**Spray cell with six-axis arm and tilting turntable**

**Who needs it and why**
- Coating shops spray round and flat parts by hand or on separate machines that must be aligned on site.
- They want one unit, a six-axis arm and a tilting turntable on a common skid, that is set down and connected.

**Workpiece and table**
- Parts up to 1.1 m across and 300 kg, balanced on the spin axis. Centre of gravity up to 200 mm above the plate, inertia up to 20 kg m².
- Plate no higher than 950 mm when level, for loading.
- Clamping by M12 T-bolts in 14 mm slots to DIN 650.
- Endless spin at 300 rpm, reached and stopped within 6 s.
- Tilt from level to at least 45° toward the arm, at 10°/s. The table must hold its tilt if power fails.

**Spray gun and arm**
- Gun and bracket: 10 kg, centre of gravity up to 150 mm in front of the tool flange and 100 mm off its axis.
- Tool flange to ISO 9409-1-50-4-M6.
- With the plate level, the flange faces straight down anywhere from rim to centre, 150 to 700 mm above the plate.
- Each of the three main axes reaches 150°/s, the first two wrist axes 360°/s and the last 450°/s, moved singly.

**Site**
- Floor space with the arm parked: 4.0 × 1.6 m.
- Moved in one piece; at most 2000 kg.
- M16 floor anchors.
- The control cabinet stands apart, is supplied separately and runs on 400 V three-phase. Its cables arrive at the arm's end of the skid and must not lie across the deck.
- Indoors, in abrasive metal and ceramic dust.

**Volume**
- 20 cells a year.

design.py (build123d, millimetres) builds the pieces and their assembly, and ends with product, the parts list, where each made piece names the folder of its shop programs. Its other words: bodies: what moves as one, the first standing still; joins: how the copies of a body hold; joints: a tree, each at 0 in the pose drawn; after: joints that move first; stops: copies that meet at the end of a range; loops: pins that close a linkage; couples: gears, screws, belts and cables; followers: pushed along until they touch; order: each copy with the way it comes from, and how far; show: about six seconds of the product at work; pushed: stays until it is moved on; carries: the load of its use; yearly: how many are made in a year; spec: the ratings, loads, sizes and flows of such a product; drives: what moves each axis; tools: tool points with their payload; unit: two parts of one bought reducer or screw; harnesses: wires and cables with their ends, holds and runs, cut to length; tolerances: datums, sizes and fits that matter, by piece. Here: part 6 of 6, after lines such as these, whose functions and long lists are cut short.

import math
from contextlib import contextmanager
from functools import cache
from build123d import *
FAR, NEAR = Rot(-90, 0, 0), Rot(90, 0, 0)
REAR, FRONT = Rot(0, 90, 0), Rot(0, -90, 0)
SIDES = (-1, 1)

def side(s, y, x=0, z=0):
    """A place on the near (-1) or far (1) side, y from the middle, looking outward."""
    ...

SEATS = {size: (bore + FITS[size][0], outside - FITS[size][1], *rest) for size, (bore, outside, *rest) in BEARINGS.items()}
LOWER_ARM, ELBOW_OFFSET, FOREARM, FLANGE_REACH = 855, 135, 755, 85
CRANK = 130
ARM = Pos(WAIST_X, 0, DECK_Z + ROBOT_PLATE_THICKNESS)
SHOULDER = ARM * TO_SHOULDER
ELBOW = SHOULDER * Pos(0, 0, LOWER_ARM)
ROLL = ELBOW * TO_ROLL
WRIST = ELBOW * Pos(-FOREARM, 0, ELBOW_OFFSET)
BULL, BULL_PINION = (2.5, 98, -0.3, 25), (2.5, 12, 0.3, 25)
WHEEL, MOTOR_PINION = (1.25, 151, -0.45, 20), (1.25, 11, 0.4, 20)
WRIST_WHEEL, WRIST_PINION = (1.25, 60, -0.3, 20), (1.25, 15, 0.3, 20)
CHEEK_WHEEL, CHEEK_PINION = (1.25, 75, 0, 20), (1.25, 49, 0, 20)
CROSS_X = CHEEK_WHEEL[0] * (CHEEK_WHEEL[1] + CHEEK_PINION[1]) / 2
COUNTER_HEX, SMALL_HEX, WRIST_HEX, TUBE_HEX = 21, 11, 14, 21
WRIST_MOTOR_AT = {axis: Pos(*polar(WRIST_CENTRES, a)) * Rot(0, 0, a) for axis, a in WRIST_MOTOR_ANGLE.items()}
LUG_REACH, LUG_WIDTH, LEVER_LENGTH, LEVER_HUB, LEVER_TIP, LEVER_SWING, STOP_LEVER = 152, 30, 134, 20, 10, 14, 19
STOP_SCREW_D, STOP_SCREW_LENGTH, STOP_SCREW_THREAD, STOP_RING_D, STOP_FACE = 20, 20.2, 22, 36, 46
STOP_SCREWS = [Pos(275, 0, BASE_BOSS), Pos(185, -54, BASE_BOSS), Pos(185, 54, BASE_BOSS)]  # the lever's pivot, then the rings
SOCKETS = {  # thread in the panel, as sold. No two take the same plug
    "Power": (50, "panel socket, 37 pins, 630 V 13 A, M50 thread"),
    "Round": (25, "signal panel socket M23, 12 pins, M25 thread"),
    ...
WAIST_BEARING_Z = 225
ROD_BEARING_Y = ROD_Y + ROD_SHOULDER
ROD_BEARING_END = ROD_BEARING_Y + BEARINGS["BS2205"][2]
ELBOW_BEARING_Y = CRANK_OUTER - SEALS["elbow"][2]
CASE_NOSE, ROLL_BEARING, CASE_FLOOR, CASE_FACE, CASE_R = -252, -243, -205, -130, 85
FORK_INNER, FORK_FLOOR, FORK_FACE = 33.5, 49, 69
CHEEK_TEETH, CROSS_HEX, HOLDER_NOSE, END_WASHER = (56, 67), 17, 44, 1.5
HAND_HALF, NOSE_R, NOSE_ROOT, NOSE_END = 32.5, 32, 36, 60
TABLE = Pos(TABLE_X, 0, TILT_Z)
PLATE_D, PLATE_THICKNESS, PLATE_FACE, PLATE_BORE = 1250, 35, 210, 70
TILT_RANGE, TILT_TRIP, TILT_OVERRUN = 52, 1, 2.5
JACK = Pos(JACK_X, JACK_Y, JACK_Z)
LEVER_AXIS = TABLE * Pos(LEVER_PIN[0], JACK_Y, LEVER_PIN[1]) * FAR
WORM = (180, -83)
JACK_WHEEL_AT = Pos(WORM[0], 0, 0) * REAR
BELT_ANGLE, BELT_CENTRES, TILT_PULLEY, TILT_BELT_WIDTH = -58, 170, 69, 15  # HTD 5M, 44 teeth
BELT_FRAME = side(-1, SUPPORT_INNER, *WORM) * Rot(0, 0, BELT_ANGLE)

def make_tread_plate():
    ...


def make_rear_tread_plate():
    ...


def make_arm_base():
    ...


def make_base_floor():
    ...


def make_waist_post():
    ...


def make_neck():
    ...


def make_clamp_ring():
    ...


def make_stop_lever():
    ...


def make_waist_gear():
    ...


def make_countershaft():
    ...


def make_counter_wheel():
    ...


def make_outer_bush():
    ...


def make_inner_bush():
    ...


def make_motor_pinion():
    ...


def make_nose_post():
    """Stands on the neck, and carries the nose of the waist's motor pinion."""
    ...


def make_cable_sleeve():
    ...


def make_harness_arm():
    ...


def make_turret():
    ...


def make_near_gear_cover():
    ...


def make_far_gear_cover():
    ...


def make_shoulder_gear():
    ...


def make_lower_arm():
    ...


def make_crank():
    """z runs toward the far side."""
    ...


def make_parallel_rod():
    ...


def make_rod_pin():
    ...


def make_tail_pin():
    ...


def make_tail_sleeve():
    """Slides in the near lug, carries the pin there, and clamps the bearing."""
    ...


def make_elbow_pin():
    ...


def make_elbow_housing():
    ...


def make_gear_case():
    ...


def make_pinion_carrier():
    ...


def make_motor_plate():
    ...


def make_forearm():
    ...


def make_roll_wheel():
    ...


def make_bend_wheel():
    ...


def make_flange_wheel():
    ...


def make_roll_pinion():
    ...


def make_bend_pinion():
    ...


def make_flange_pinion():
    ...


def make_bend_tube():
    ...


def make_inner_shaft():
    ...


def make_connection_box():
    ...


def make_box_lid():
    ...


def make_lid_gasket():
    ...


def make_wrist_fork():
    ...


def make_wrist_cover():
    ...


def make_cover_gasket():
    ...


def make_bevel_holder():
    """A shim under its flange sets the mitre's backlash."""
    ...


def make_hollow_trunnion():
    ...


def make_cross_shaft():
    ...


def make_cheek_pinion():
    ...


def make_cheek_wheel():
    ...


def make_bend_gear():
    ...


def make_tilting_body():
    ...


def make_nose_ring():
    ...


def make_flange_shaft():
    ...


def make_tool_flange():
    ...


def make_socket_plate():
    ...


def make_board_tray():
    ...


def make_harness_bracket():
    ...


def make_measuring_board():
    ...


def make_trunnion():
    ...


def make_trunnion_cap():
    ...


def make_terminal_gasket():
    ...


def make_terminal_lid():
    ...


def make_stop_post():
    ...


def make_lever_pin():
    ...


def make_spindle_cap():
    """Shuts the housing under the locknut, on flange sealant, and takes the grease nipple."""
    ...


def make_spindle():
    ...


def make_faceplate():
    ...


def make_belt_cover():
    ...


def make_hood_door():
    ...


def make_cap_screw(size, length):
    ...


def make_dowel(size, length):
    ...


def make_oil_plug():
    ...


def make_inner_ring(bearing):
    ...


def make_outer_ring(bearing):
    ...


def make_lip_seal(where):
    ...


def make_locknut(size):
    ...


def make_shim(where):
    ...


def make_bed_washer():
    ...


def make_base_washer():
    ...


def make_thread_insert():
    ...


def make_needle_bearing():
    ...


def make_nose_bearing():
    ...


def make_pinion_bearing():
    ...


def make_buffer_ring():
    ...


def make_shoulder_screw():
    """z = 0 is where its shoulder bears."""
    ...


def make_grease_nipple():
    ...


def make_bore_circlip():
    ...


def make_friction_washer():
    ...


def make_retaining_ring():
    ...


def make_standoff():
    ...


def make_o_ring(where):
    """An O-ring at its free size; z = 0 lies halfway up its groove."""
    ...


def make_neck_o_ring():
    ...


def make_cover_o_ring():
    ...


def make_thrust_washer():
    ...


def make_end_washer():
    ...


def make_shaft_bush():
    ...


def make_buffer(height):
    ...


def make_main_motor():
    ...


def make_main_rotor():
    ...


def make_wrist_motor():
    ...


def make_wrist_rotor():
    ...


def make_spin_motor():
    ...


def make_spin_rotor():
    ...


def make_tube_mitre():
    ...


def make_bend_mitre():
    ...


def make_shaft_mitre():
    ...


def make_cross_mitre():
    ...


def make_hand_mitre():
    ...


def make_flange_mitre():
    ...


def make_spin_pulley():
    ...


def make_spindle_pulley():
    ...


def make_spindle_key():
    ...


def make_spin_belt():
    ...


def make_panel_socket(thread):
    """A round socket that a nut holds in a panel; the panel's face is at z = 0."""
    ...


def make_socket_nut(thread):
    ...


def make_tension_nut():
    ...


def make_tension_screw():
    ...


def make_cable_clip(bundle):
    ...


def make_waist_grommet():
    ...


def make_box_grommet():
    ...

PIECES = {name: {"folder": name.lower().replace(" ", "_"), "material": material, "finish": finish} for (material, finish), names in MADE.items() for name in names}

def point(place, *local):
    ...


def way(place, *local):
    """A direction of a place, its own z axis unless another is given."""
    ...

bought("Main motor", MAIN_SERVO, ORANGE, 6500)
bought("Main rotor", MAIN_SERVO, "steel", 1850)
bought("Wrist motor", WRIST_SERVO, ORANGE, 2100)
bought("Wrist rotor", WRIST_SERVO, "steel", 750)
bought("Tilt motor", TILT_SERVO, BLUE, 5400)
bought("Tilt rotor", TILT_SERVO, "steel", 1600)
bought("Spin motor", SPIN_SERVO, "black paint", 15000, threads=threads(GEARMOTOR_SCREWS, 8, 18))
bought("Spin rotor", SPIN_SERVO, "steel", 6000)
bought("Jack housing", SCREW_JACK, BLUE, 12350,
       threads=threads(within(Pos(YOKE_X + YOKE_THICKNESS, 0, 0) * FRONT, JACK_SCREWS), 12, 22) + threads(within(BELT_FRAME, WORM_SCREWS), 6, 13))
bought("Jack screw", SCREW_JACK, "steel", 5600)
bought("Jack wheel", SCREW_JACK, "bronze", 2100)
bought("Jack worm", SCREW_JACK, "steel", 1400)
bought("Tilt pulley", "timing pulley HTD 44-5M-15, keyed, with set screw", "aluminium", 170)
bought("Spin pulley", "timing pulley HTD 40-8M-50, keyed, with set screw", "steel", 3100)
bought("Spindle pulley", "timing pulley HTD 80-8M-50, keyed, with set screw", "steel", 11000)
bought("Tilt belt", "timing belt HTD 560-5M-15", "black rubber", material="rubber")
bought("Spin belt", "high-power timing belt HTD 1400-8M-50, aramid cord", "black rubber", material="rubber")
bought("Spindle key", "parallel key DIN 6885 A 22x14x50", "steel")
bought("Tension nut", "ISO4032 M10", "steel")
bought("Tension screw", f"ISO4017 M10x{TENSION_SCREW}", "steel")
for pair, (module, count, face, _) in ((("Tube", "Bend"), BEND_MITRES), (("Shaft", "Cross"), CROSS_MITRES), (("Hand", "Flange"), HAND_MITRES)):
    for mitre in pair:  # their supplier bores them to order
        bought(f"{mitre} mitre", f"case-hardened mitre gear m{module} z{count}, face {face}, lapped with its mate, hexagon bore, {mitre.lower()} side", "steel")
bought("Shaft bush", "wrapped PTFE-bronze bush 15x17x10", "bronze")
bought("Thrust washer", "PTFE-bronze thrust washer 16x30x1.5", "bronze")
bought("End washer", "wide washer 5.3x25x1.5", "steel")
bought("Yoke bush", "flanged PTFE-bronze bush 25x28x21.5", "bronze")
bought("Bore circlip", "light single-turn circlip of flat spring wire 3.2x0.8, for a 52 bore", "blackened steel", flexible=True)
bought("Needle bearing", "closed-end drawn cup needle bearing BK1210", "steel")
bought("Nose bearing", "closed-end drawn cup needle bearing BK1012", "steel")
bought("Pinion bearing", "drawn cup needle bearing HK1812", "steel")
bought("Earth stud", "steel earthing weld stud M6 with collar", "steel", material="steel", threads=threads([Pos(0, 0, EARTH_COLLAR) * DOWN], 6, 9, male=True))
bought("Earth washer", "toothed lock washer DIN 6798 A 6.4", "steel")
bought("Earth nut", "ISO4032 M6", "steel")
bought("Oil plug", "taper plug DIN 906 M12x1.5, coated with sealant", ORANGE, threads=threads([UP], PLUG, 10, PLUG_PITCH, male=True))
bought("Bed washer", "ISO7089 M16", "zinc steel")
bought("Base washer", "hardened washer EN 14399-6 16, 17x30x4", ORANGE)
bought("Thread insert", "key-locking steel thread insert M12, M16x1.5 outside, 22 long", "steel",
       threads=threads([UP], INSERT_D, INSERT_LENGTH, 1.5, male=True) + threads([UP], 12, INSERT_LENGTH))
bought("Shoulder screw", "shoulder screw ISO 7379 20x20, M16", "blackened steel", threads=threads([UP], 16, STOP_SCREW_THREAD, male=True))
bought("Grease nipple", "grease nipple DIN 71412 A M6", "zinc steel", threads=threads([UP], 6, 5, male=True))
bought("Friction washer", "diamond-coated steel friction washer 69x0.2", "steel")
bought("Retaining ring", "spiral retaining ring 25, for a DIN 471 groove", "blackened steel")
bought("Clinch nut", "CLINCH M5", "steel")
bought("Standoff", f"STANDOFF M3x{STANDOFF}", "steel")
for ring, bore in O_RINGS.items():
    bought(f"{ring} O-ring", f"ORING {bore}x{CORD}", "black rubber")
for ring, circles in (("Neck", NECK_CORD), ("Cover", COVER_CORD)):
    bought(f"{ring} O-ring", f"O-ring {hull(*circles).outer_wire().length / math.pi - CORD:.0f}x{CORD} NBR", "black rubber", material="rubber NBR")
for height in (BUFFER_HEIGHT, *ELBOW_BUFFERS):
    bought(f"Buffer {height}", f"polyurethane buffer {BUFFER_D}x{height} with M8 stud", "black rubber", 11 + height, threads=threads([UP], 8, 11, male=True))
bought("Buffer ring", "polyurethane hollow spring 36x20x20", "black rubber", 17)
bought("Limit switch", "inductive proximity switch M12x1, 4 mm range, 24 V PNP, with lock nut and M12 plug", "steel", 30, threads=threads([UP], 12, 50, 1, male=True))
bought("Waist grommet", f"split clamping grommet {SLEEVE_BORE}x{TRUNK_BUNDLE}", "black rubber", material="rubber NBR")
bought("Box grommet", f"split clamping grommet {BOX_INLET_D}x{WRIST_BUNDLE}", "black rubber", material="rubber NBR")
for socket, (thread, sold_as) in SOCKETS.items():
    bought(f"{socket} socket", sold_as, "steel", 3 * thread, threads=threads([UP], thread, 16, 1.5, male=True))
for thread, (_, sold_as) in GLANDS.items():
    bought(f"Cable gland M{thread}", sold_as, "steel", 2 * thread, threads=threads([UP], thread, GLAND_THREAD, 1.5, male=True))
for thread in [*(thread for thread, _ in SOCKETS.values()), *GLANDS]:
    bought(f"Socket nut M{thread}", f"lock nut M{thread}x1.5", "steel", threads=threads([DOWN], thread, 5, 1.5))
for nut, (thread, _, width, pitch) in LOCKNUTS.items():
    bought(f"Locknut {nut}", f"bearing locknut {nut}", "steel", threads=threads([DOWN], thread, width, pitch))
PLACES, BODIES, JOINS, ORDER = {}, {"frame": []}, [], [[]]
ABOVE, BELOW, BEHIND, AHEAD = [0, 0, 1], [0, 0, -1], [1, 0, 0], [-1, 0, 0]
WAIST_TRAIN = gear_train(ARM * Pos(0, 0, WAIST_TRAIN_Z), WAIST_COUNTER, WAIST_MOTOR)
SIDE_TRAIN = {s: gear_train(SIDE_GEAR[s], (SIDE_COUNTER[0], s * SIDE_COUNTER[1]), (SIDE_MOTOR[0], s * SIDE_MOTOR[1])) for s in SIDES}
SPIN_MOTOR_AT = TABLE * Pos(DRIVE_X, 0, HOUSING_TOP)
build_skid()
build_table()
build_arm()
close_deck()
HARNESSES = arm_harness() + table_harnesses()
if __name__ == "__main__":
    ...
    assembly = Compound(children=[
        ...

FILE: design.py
        *[place * make_lip_seal("spindle") for place in PLACES["Lip seal spindle"]],  # Lip seal spindle
        *[place * make_spindle() for place in PLACES["Spindle"]],  # Spindle
        *[place * make_spindle_key() for place in PLACES["Spindle key"]],  # Spindle key
        *[place * make_spindle_pulley() for place in PLACES["Spindle pulley"]],  # Spindle pulley
        *[place * make_inner_ring("32012") for place in PLACES["Inner ring 32012"]],  # Inner ring 32012
        *[place * make_outer_ring("32012") for place in PLACES["Outer ring 32012"]],  # Outer ring 32012
        *[place * make_locknut("KM12") for place in PLACES["Locknut KM12"]],  # Locknut KM12
        *[place * make_spindle_cap() for place in PLACES["Spindle cap"]],  # Spindle cap
        *[place * make_cap_screw(5, 30) for place in PLACES["Cap screw M5x30"]],  # Cap screw M5x30
        *[place * make_grease_nipple() for place in PLACES["Grease nipple"]],  # Grease nipple
        *[place * make_spin_motor() for place in PLACES["Spin motor"]],  # Spin motor
        *[place * make_spin_rotor() for place in PLACES["Spin rotor"]],  # Spin rotor
        *[place * make_cap_screw(8, 30) for place in PLACES["Cap screw M8x30"]],  # Cap screw M8x30
        *[place * make_spin_pulley() for place in PLACES["Spin pulley"]],  # Spin pulley
        *[place * make_spin_belt() for place in PLACES["Spin belt"]],  # Spin belt
        *[place * make_tension_nut() for place in PLACES["Tension nut"]],  # Tension nut
        *[place * make_tension_screw() for place in PLACES["Tension screw"]],  # Tension screw
        *[place * make_belt_cover() for place in PLACES["Belt cover"]],  # Belt cover
        *[place * make_cap_screw(5, 10) for place in PLACES["Cap screw M5x10"]],  # Cap screw M5x10
        *[place * make_hood_door() for place in PLACES["Hood door"]],  # Hood door
        *[place * make_cap_screw(5, 12) for place in PLACES["Cap screw M5x12"]],  # Cap screw M5x12
        *[place * make_shim("trunnion") for place in PLACES["Shim trunnion"]],  # Shim trunnion
        *[place * make_lip_seal("trunnion") for place in PLACES["Lip seal trunnion"]],  # Lip seal trunnion
        *[place * make_inner_ring("22209") for place in PLACES["Inner ring 22209"]],  # Inner ring 22209
        *[place * make_outer_ring("22209") for place in PLACES["Outer ring 22209"]],  # Outer ring 22209
        *[place * make_trunnion() for place in PLACES["Trunnion"]],  # Trunnion
        *[place * make_cap_screw(16, 80) for place in PLACES["Cap screw M16x80"]],  # Cap screw M16x80
        *[place * make_trunnion_cap() for place in PLACES["Trunnion cap"]],  # Trunnion cap
        *[place * make_cap_screw(8, 16) for place in PLACES["Cap screw M8x16"]],  # Cap screw M8x16
        *[place * make_stop_post() for place in PLACES["Stop post"]],  # Stop post
        *[place * make_cap_screw(12, 40) for place in PLACES["Cap screw M12x40"]],  # Cap screw M12x40
        *[place * make_lever_pin() for place in PLACES["Lever pin"]],  # Lever pin
        *[place * make_retaining_ring() for place in PLACES["Retaining ring"]],  # Retaining ring
        *[place * make_terminal_gasket() for place in PLACES["Terminal gasket"]],  # Terminal gasket
        *[place * make_terminal_lid() for place in PLACES["Terminal lid"]],  # Terminal lid
        *[place * make_cap_screw(4, 12) for place in PLACES["Cap screw M4x12"]],  # Cap screw M4x12
        *[place * make_bed_washer() for place in PLACES["Bed washer"]],  # Bed washer
        *[place * make_cap_screw(16, 40) for place in PLACES["Cap screw M16x40"]],  # Cap screw M16x40
        *[place * make_faceplate() for place in PLACES["Faceplate"]],  # Faceplate
        *[place * make_dowel(12, 24) for place in PLACES["Dowel 12x24"]],  # Dowel 12x24
        *[place * make_neck() for place in PLACES["Neck"]],  # Neck
        *[place * make_lip_seal("waist") for place in PLACES["Lip seal waist"]],  # Lip seal waist
        *[place * make_inner_ring("RB12025") for place in PLACES["Inner ring RB12025"]],  # Inner ring RB12025
        *[place * make_outer_ring("RB12025") for place in PLACES["Outer ring RB12025"]],  # Outer ring RB12025
        *[place * make_clamp_ring() for place in PLACES["Clamp ring"]],  # Clamp ring
        *[place * make_waist_post() for place in PLACES["Waist post"]],  # Waist post
        *[place * make_dowel(12, 30) for place in PLACES["Dowel 12x30"]],  # Dowel 12x30
        *[place * make_outer_bush() for place in PLACES["Outer bush"]],  # Outer bush
        *[place * make_o_ring("Bush") for place in PLACES["Bush O-ring"]],  # Bush O-ring
        *[place * make_shim("counter") for place in PLACES["Shim counter"]],  # Shim counter
        *[place * make_inner_ring("32004") for place in PLACES["Inner ring 32004"]],  # Inner ring 32004
        *[place * make_outer_ring("32004") for place in PLACES["Outer ring 32004"]],  # Outer ring 32004
        *[place * make_cap_screw(5, 16) for place in PLACES["Cap screw M5x16"]],  # Cap screw M5x16
        *[place * make_nose_post() for place in PLACES["Nose post"]],  # Nose post
        *[place * make_nose_bearing() for place in PLACES["Nose bearing"]],  # Nose bearing
        *[place * make_shim("waist") for place in PLACES["Shim waist"]],  # Shim waist
        *[place * make_o_ring("Post") for place in PLACES["Post O-ring"]],  # Post O-ring
        *[place * make_waist_gear() for place in PLACES["Waist gear"]],  # Waist gear
        *[place * make_cap_screw(12, 50) for place in PLACES["Cap screw M12x50"]],  # Cap screw M12x50
        *[place * make_lip_seal("sleeve") for place in PLACES["Lip seal sleeve"]],  # Lip seal sleeve
        *[place * make_countershaft() for place in PLACES["Countershaft"]],  # Countershaft
        *[place * make_counter_wheel() for place in PLACES["Counter wheel"]],  # Counter wheel
        *[place * make_shim("wheel") for place in PLACES["Shim wheel"]],  # Shim wheel
        *[place * make_dowel(8, 20) for place in PLACES["Dowel 8x20"]],  # Dowel 8x20
        *[place * make_neck_o_ring() for place in PLACES["Neck O-ring"]],  # Neck O-ring
        *[place * make_turret() for place in PLACES["Turret"]],  # Turret
        *[place * make_pinion_bearing() for place in PLACES["Pinion bearing"]],  # Pinion bearing
        *[place * make_inner_bush() for place in PLACES["Inner bush"]],  # Inner bush
        *[place * make_inner_ring("NJ203") for place in PLACES["Inner ring NJ203"]],  # Inner ring NJ203
        *[place * make_outer_ring("NJ203") for place in PLACES["Outer ring NJ203"]],  # Outer ring NJ203
        *[place * make_cable_sleeve() for place in PLACES["Cable sleeve"]],  # Cable sleeve
        *[place * make_waist_grommet() for place in PLACES["Waist grommet"]],  # Waist grommet
        *[place * make_harness_bracket() for place in PLACES["Harness bracket"]],  # Harness bracket
        *[place * make_cable_clip(7) for place in PLACES["Cable clip 7"]],  # Cable clip 7
        *[place * make_buffer(14) for place in PLACES["Buffer 14"]],  # Buffer 14
        *[place * make_oil_plug() for place in PLACES["Oil plug"]],  # Oil plug
        *[place * make_motor_pinion() for place in PLACES["Motor pinion"]],  # Motor pinion
        *[place * make_o_ring("Motor") for place in PLACES["Motor O-ring"]],  # Motor O-ring
        *[place * make_main_motor() for place in PLACES["Main motor"]],  # Main motor
        *[place * make_main_rotor() for place in PLACES["Main rotor"]],  # Main rotor
        *[place * make_cap_screw(8, 25) for place in PLACES["Cap screw M8x25"]],  # Cap screw M8x25
        *[place * make_arm_base() for place in PLACES["Arm base"]],  # Arm base
        *[place * make_stop_lever() for place in PLACES["Stop lever"]],  # Stop lever
        *[place * make_buffer_ring() for place in PLACES["Buffer ring"]],  # Buffer ring
        *[place * make_shoulder_screw() for place in PLACES["Shoulder screw"]],  # Shoulder screw
        *[place * make_cap_screw(12, 55) for place in PLACES["Cap screw M12x55"]],  # Cap screw M12x55
        *[place * make_harness_arm() for place in PLACES["Harness arm"]],  # Harness arm
        *[place * make_socket_plate() for place in PLACES["Socket plate"]],  # Socket plate
        *[place * make_board_tray() for place in PLACES["Board tray"]],  # Board tray
        *[place * make_standoff() for place in PLACES["Standoff"]],  # Standoff
        *[place * make_panel_socket(SOCKETS["Power"][0]) for place in PLACES["Power socket"]],  # Power socket
        *[place * make_socket_nut(50) for place in PLACES["Socket nut M50"]],  # Socket nut M50
        *[place * make_panel_socket(SOCKETS["Round"][0]) for place in PLACES["Round socket"]],  # Round socket
        *[place * make_measuring_board() for place in PLACES["Measuring board"]],  # Measuring board
        *[place * make_lower_arm() for place in PLACES["Lower arm"]],  # Lower arm
        *[place * make_thread_insert() for place in PLACES["Thread insert"]],  # Thread insert
        *[place * make_buffer(10) for place in PLACES["Buffer 10"]],  # Buffer 10
        *[place * make_buffer(20) for place in PLACES["Buffer 20"]],  # Buffer 20
        *[place * make_crank() for place in PLACES["Crank"]],  # Crank
        *[place * make_inner_ring("61818") for place in PLACES["Inner ring 61818"]],  # Inner ring 61818
        *[place * make_outer_ring("61818") for place in PLACES["Outer ring 61818"]],  # Outer ring 61818
        *[place * make_cable_clip(10) for place in PLACES["Cable clip 10"]],  # Cable clip 10
        *[place * make_parallel_rod() for place in PLACES["Parallel rod"]],  # Parallel rod
        *[place * make_inner_ring("BS2205") for place in PLACES["Inner ring BS2205"]],  # Inner ring BS2205
        *[place * make_outer_ring("BS2205") for place in PLACES["Outer ring BS2205"]],  # Outer ring BS2205
        *[place * make_bore_circlip() for place in PLACES["Bore circlip"]],  # Bore circlip
        *[place * make_rod_pin() for place in PLACES["Rod pin"]],  # Rod pin
        *[place * make_locknut("KM5") for place in PLACES["Locknut KM5"]],  # Locknut KM5
        *[place * make_lip_seal("shoulder") for place in PLACES["Lip seal shoulder"]],  # Lip seal shoulder
        *[place * make_inner_ring("7914") for place in PLACES["Inner ring 7914"]],  # Inner ring 7914
        *[place * make_outer_ring("7914") for place in PLACES["Outer ring 7914"]],  # Outer ring 7914
        *[place * make_friction_washer() for place in PLACES["Friction washer"]],  # Friction washer
        *[place * make_shoulder_gear() for place in PLACES["Shoulder gear"]],  # Shoulder gear
        *[place * make_cap_screw(12, 140) for place in PLACES["Cap screw M12x140"]],  # Cap screw M12x140
        *[place * make_near_gear_cover() for place in PLACES["Near gear cover"]],  # Near gear cover
        *[place * make_shim("shoulder") for place in PLACES["Shim shoulder"]],  # Shim shoulder
        *[place * make_cover_o_ring() for place in PLACES["Cover O-ring"]],  # Cover O-ring
        *[place * make_far_gear_cover() for place in PLACES["Far gear cover"]],  # Far gear cover
        *[place * make_gear_case() for place in PLACES["Gear case"]],  # Gear case
        *[place * make_inner_ring("7912") for place in PLACES["Inner ring 7912"]],  # Inner ring 7912
        *[place * make_outer_ring("7912") for place in PLACES["Outer ring 7912"]],  # Outer ring 7912
        *[place * make_shim("roll") for place in PLACES["Shim roll"]],  # Shim roll
        *[place * make_lip_seal("roll") for place in PLACES["Lip seal roll"]],  # Lip seal roll
        *[place * make_forearm() for place in PLACES["Forearm"]],  # Forearm
        *[place * make_inner_ring("6805") for place in PLACES["Inner ring 6805"]],  # Inner ring 6805
        *[place * make_outer_ring("6805") for place in PLACES["Outer ring 6805"]],  # Outer ring 6805
        *[place * make_bend_tube() for place in PLACES["Bend tube"]],  # Bend tube
        *[place * make_dowel(6, 16) for place in PLACES["Dowel 6x16"]],  # Dowel 6x16
        *[place * make_pinion_carrier() for place in PLACES["Pinion carrier"]],  # Pinion carrier
        *[place * make_cap_screw(5, 20) for place in PLACES["Cap screw M5x20"]],  # Cap screw M5x20
        *[place * make_needle_bearing() for place in PLACES["Needle bearing"]],  # Needle bearing
        *[place * make_roll_wheel() for place in PLACES["Roll wheel"]],  # Roll wheel
        *[place * make_bend_wheel() for place in PLACES["Bend wheel"]],  # Bend wheel
        *[place * make_shim("tube") for place in PLACES["Shim tube"]],  # Shim tube
        *[place * make_tube_mitre() for place in PLACES["Tube mitre"]],  # Tube mitre
        *[place * make_shaft_bush() for place in PLACES["Shaft bush"]],  # Shaft bush
        *[place * make_inner_shaft() for place in PLACES["Inner shaft"]],  # Inner shaft
        *[place * make_thrust_washer() for place in PLACES["Thrust washer"]],  # Thrust washer
        *[place * make_flange_wheel() for place in PLACES["Flange wheel"]],  # Flange wheel
        *[place * make_motor_plate() for place in PLACES["Motor plate"]],  # Motor plate
        *[place * make_o_ring("Plate") for place in PLACES["Plate O-ring"]],  # Plate O-ring
        *[place * make_inner_ring("6000") for place in PLACES["Inner ring 6000"]],  # Inner ring 6000
        *[place * make_outer_ring("6000") for place in PLACES["Outer ring 6000"]],  # Outer ring 6000
        *[place * make_elbow_housing() for place in PLACES["Elbow housing"]],  # Elbow housing
        *[place * make_cap_screw(6, 40) for place in PLACES["Cap screw M6x40"]],  # Cap screw M6x40
        *[place * make_cap_screw(6, 30) for place in PLACES["Cap screw M6x30"]],  # Cap screw M6x30
        *[place * make_shim("shaft") for place in PLACES["Shim shaft"]],  # Shim shaft
        *[place * make_shaft_mitre() for place in PLACES["Shaft mitre"]],  # Shaft mitre
        *[place * make_roll_pinion() for place in PLACES["Roll pinion"]],  # Roll pinion
        *[place * make_o_ring("Pilot") for place in PLACES["Pilot O-ring"]],  # Pilot O-ring
        *[place * make_wrist_motor() for place in PLACES["Wrist motor"]],  # Wrist motor
        *[place * make_wrist_rotor() for place in PLACES["Wrist rotor"]],  # Wrist rotor
        *[place * make_bend_pinion() for place in PLACES["Bend pinion"]],  # Bend pinion
        *[place * make_flange_pinion() for place in PLACES["Flange pinion"]],  # Flange pinion
        *[place * make_o_ring("Box") for place in PLACES["Box O-ring"]],  # Box O-ring
        *[place * make_connection_box() for place in PLACES["Connection box"]],  # Connection box
        *[place * make_box_grommet() for place in PLACES["Box grommet"]],  # Box grommet
        *[place * make_inner_ring("32005") for place in PLACES["Inner ring 32005"]],  # Inner ring 32005
        *[place * make_outer_ring("32005") for place in PLACES["Outer ring 32005"]],  # Outer ring 32005
        *[place * make_shim("elbow") for place in PLACES["Shim elbow"]],  # Shim elbow
        *[place * make_lip_seal("elbow") for place in PLACES["Lip seal elbow"]],  # Lip seal elbow
        *[place * make_elbow_pin() for place in PLACES["Elbow pin"]],  # Elbow pin
        *[place * make_cap_screw(6, 16) for place in PLACES["Cap screw M6x16"]],  # Cap screw M6x16
        *[place * make_tail_pin() for place in PLACES["Tail pin"]],  # Tail pin
        *[place * make_tail_sleeve() for place in PLACES["Tail sleeve"]],  # Tail sleeve
        *[place * make_cap_screw(10, 25) for place in PLACES["Cap screw M10x25"]],  # Cap screw M10x25
        *[place * make_o_ring("Spigot") for place in PLACES["Spigot O-ring"]],  # Spigot O-ring
        *[place * make_wrist_fork() for place in PLACES["Wrist fork"]],  # Wrist fork
        *[place * make_lip_seal("bend") for place in PLACES["Lip seal bend"]],  # Lip seal bend
        *[place * make_inner_ring("61814") for place in PLACES["Inner ring 61814"]],  # Inner ring 61814
        *[place * make_outer_ring("61814") for place in PLACES["Outer ring 61814"]],  # Outer ring 61814
        *[place * make_tilting_body() for place in PLACES["Tilting body"]],  # Tilting body
        *[place * make_flange_shaft() for place in PLACES["Flange shaft"]],  # Flange shaft
        *[place * make_shim("mitre") for place in PLACES["Shim mitre"]],  # Shim mitre
        *[place * make_flange_mitre() for place in PLACES["Flange mitre"]],  # Flange mitre
        *[place * make_inner_ring("7808") for place in PLACES["Inner ring 7808"]],  # Inner ring 7808
        *[place * make_outer_ring("7808") for place in PLACES["Outer ring 7808"]],  # Outer ring 7808
        *[place * make_dowel(6, 12) for place in PLACES["Dowel 6x12"]],  # Dowel 6x12
        *[place * make_shim("flange") for place in PLACES["Shim flange"]],  # Shim flange
        *[place * make_nose_ring() for place in PLACES["Nose ring"]],  # Nose ring
        *[place * make_lip_seal("flange") for place in PLACES["Lip seal flange"]],  # Lip seal flange
        *[place * make_cap_screw(3, 16) for place in PLACES["Cap screw M3x16"]],  # Cap screw M3x16
        *[place * make_tool_flange() for place in PLACES["Tool flange"]],  # Tool flange
        *[place * make_shim("holder") for place in PLACES["Shim holder"]],  # Shim holder
        *[place * make_bevel_holder() for place in PLACES["Bevel holder"]],  # Bevel holder
        *[place * make_inner_ring("32904") for place in PLACES["Inner ring 32904"]],  # Inner ring 32904
        *[place * make_outer_ring("32904") for place in PLACES["Outer ring 32904"]],  # Outer ring 32904
        *[place * make_cross_shaft() for place in PLACES["Cross shaft"]],  # Cross shaft
        *[place * make_shim("wrist") for place in PLACES["Shim wrist"]],  # Shim wrist
        *[place * make_cross_mitre() for place in PLACES["Cross mitre"]],  # Cross mitre
        *[place * make_cap_screw(3, 10) for place in PLACES["Cap screw M3x10"]],  # Cap screw M3x10
        *[place * make_hollow_trunnion() for place in PLACES["Hollow trunnion"]],  # Hollow trunnion
        *[place * make_hand_mitre() for place in PLACES["Hand mitre"]],  # Hand mitre
        *[place * make_cap_screw(3, 30) for place in PLACES["Cap screw M3x30"]],  # Cap screw M3x30
        *[place * make_cheek_wheel() for place in PLACES["Cheek wheel"]],  # Cheek wheel
        *[place * make_end_washer() for place in PLACES["End washer"]],  # End washer
        *[place * make_cheek_pinion() for place in PLACES["Cheek pinion"]],  # Cheek pinion
        *[place * make_cover_gasket() for place in PLACES["Cover gasket"]],  # Cover gasket
        *[place * make_wrist_cover() for place in PLACES["Wrist cover"]],  # Wrist cover
        *[place * make_cap_screw(4, 10) for place in PLACES["Cap screw M4x10"]],  # Cap screw M4x10
        *[place * make_bend_mitre() for place in PLACES["Bend mitre"]],  # Bend mitre
        *[place * make_bend_gear() for place in PLACES["Bend gear"]],  # Bend gear
        *[place * make_cap_screw(5, 35) for place in PLACES["Cap screw M5x35"]],  # Cap screw M5x35
        *[place * make_lid_gasket() for place in PLACES["Lid gasket"]],  # Lid gasket
        *[place * make_box_lid() for place in PLACES["Box lid"]],  # Box lid
        *[place * make_base_floor() for place in PLACES["Base floor"]],  # Base floor
        *[place * make_base_washer() for place in PLACES["Base washer"]],  # Base washer
        *[place * make_cap_screw(16, 45) for place in PLACES["Cap screw M16x45"]],  # Cap screw M16x45
        *[place * make_tread_plate() for place in PLACES["Tread plate"]],  # Tread plate
        *[place * make_rear_tread_plate() for place in PLACES["Rear tread plate"]],  # Rear tread plate
    ])


def hinge(name, on, moves, place, limits=None):
    return {"name": name, "type": "hinge", "on": on, "moves": moves, "at": point(place), "axis": way(place), **({"range": limits} if limits else {})}


def idler(body, on, place):
    return hinge(body, on, body, place)


def couple(follows, drive, ratio, follower, driver):
    return {"follows": follows, "drive": drive, "ratio": ratio, "between": [follower, driver]}


def drive(joint, motor, copy, rated, peak, speed, **more):
    return {"joint": joint, "by": [f"{motor} motor-{copy}", f"{motor} rotor-{copy}"], "rated": rated, "peak": peak, "speed": speed, "brake": True, **more}


OUTPUT_RATIO, INPUT_RATIO = BULL[1] / BULL_PINION[1], WHEEL[1] / MOTOR_PINION[1]
WRIST_RATIO, CHEEK_RATIO = WRIST_WHEEL[1] / WRIST_PINION[1], CHEEK_WHEEL[1] / CHEEK_PINION[1]
TRAINS = (("waist", "waist", WAIST_TRAIN, "Waist gear-1", 1), ("shoulder", "shoulder", SIDE_TRAIN[-1], "Shoulder gear-1", 1), ("elbow", "crank", SIDE_TRAIN[1], "Shoulder gear-2", -1))
# Three wheels are pressed, without play, on the hexagons of shafts that pass a wrist joint, so each turns with that joint too.
CROSSING_WHEELS = (("cheek wheel", "forearm", "flange idler", PLACES["Cheek wheel"][0] * Pos(0, 0, CHEEK_TEETH[1]), CROSS_HEX),
                   ("flange wheel", "upper arm", "inner shaft", PLACES["Flange wheel"][0] * Pos(0, 0, 7), SMALL_HEX),
                   ("bend wheel", "upper arm", "bend tube", PLACES["Bend wheel"][0] * Pos(0, 0, 7), TUBE_HEX))
AXES = ("waist", "shoulder", "elbow", "roll", "bend", "flange", "tilt", "spin")
SPRAY_PASSES = [
    (2, 18, -8, 32, 0, 26, 0, 40, 120),
    (1.5, -18, -8, 32, 35, 26, -90, 40, 480),
    (1.5, 15, 6, 48, -35, -15, 90, 48, 840),
    (2, 0, 28, -2, 0, 64, 0, 0, 1080),
    (1, 0, 0, 0, 0, 0, 0, 0, 1080),
]

product = {
    "name": "Spray cell: six-axis arm and tilting turntable on a skid",
    "yearly": 20,
    "pieces": PIECES,
    "bodies": BODIES,
    "joins": JOINS,
    "order": ORDER[0],
    "joints": [  # the arm's ranges are its own; the controller keeps it off the table, the skid and its base
        hinge("waist", "frame", "turret", ARM * Pos(0, 0, WAIST_BEARING_Z), [-180, 180]),
        hinge("shoulder", "turret", "lower arm", SHOULDER * NEAR, [-100, 110]),
        hinge("elbow", "lower arm", "upper arm", ELBOW * NEAR, [-60, 65]),
        hinge("roll", "upper arm", "forearm", ROLL * Pos(0, 0, ROLL_BEARING), [-200, 200]),
        {**hinge("bend", "forearm", "hand", WRIST * NEAR, [-120, 120]), "after": {"roll": 0}},
        {**hinge("flange", "hand", "flange", WRIST * FRONT * Pos(0, 0, NOSE_END), [-400, 400]), "after": dict.fromkeys(AXES[:5], 0)},
        hinge("tilt", "frame", "cradle", TABLE * FAR, [0, TILT_RANGE]),
        hinge("spin", "cradle", "plate", TABLE),
        idler("crank", "turret", SHOULDER * NEAR),
        hinge("stop lever", "frame", "stop lever", ARM * STOP_SCREWS[0] * Pos(0, 0, STOP_SCREW_LENGTH / 2), [-LEVER_SWING, LEVER_SWING]),
        idler("rod", "crank", SHOULDER * side(-1, 0, CRANK)),
        *(idler(f"{axis} countershaft", "turret", places[0]) for axis, _, places, _, _ in TRAINS),
        *(idler(f"{axis} {part}", "turret", places[1]) for axis, _, places, _, _ in TRAINS for part in ("pinion", "rotor")),
        *(idler(f"{axis} {part}", "upper arm", ROLL * at) for axis, at in WRIST_MOTOR_AT.items() for part in ("pinion", "rotor")),
        idler("bend tube", "forearm", ROLL * Pos(0, 0, ROLL_BEARING)),
        idler("inner shaft", "forearm", ROLL * Pos(0, 0, ROLL_BEARING)),
        idler("bend cross shaft", "forearm", WRIST * side(-1, -FORK_FLOOR, CROSS_X)),
        idler("flange cross shaft", "forearm", WRIST * side(-1, FORK_FLOOR, CROSS_X)),
        idler("flange idler", "hand", WRIST * side(-1, FORK_FLOOR)),
        *(idler(wheel, carrier, place) for wheel, carrier, _, place, _ in CROSSING_WHEELS),
        idler("spin rotor", "cradle", SPIN_MOTOR_AT),
        idler("jack", "frame", JACK * FAR),
        {"name": "jack screw", "type": "slide", "on": "jack", "moves": "jack screw", "at": point(JACK, WORM[0], 0, 0), "axis": AHEAD, "range": [0, 120]},
        idler("worm wheel", "jack", JACK * JACK_WHEEL_AT),
        idler("worm", "jack", JACK * BELT_FRAME),
        idler("tilt rotor", "jack", JACK * BELT_FRAME * Pos(BELT_CENTRES, 0)),
    ],
    "stops": [{"joint": "stop lever", "at": -s * LEVER_SWING, "between": ["Stop lever-1", f"Buffer ring-{k}"]} for k, s in enumerate(SIDES, 1)],
    "followers": [{"joint": "stop lever", "between": ["Stop lever-1", "Neck-1"], "pushed": True}],
    "loops": [
        {"between": ["rod", "upper arm"], "at": point(ELBOW, CRANK, (ROD_BEARING_Y + ROD_BEARING_END) / 2, 0), "axis": [0, 1, 0]},
        {"between": ["jack screw", "cradle"], "at": point(LEVER_AXIS), "axis": [0, 1, 0]},
        *({"between": [shaft, wheel], "at": point(place, flats / 2, 0, 0), "axis": way(place)} for wheel, _, shaft, place, flats in CROSSING_WHEELS),
    ],
    "couples": [
        *(couple(f"{axis} countershaft", joint, sense * OUTPUT_RATIO, f"Countershaft-{k}", gear) for k, (axis, joint, _, gear, sense) in enumerate(TRAINS, 1)),
        *(couple(f"{axis} pinion", f"{axis} countershaft", -INPUT_RATIO, f"Motor pinion-{k}", f"Counter wheel-{k}") for k, (axis, *_) in enumerate(TRAINS, 1)),
        couple("roll pinion", "roll", -WRIST_RATIO, "Roll pinion-1", "Roll wheel-1"),
        couple("bend cross shaft", "bend", -CHEEK_RATIO, "Cheek pinion-2", "Bend gear-1"),
        couple("bend tube", "bend cross shaft", 1, "Tube mitre-1", "Bend mitre-1"),
        couple("bend pinion", "bend wheel", -WRIST_RATIO, "Bend pinion-1", "Bend wheel-1"),
        couple("flange idler", "flange", -1, "Hand mitre-1", "Flange mitre-1"),
        couple("flange cross shaft", "cheek wheel", -CHEEK_RATIO, "Cheek pinion-1", "Cheek wheel-1"),
        couple("inner shaft", "flange cross shaft", -1, "Shaft mitre-1", "Cross mitre-1"),
        couple("flange pinion", "flange wheel", WRIST_RATIO, "Flange pinion-1", "Flange wheel-1"),
        # Each pinion's hexagon slides in its motor's shaft
        *(couple(f"{axis} rotor", f"{axis} pinion", 1, f"Main rotor-{k}", f"Motor pinion-{k}") for k, axis in enumerate(AXES[:3], 1)),
        *(couple(f"{axis} rotor", f"{axis} pinion", 1, f"Wrist rotor-{k}", f"{axis.capitalize()} pinion-1") for k, axis in enumerate(WRIST_MOTOR_AT, 1)),
        {**couple("worm wheel", "jack screw", 360 / 6, "Jack wheel-1", "Jack screw-1"), "unit": True},
        {**couple("worm", "worm wheel", 12, "Jack worm-1", "Jack wheel-1"), "unit": True},
        {"follows": "tilt rotor", "drive": "worm", "between": ["Tilt pulley-2", "Tilt pulley-1"], "belt": "Tilt belt-1"},
        {"follows": "spin rotor", "drive": "spin", "between": ["Spin pulley-1", "Spindle pulley-1"], "belt": "Spin belt-1"},
    ],
    "drives": [  # where a motor could give more, the controller limits it
        drive("waist", "Main", 1, 550, 900, 150),  # 112.1:1
        drive("shoulder", "Main", 2, 830, 2000, 150),  # 112.1:1
        drive("elbow", "Main", 3, 600, 900, 150, **{"with": "shoulder"}),  # 112.1:1, through crank and rod
        drive("roll", "Wrist", 1, 55, 80, 360),  # 48:1
        drive("bend", "Wrist", 2, 55, 80, 360, **{"with": "roll"}),  # 73.5:1
        drive("flange", "Wrist", 3, 25, 40, 450, **{"with": "bend"}),  # 73.5:1; it turns with the roll as well
        drive("tilt", "Tilt", 1, 1100, 1750, 10),  # on the shortest lever, with the plate level; nearly twice as much from 35 degrees on
        drive("spin", "Spin", 1, 110, 300, 1800),  # 10:1
    ],
    "tools": [
        {"on": "Tool flange-1", "at": point(WRIST, -FLANGE_REACH, 0, 0), "payload_kg": 10},
        {"on": "Faceplate-1", "at": point(TABLE, 0, 0, PLATE_FACE), "payload_kg": 300},
    ],
    "carries": [{"on": ["Faceplate-1"], "newtons": 2950}, {"on": ["Tool flange-1"], "newtons": 98}],
    "tolerances": {"Elbow pin": {"features": [{"at": [SEATS["32005"][0] / 2, 0, ELBOW_BEARING_Y - SEATS["32005"][2] / 2], "size": "h7"}]}},
    "harnesses": HARNESSES,
    "show": [{"move": dict(zip(AXES, pose)), "seconds": seconds} for seconds, *pose in SPRAY_PASSES],
    "spec": {"grams": 1740000, "volts": 400, "mates": [["Tool flange-1", "PCD 50"]]},
}
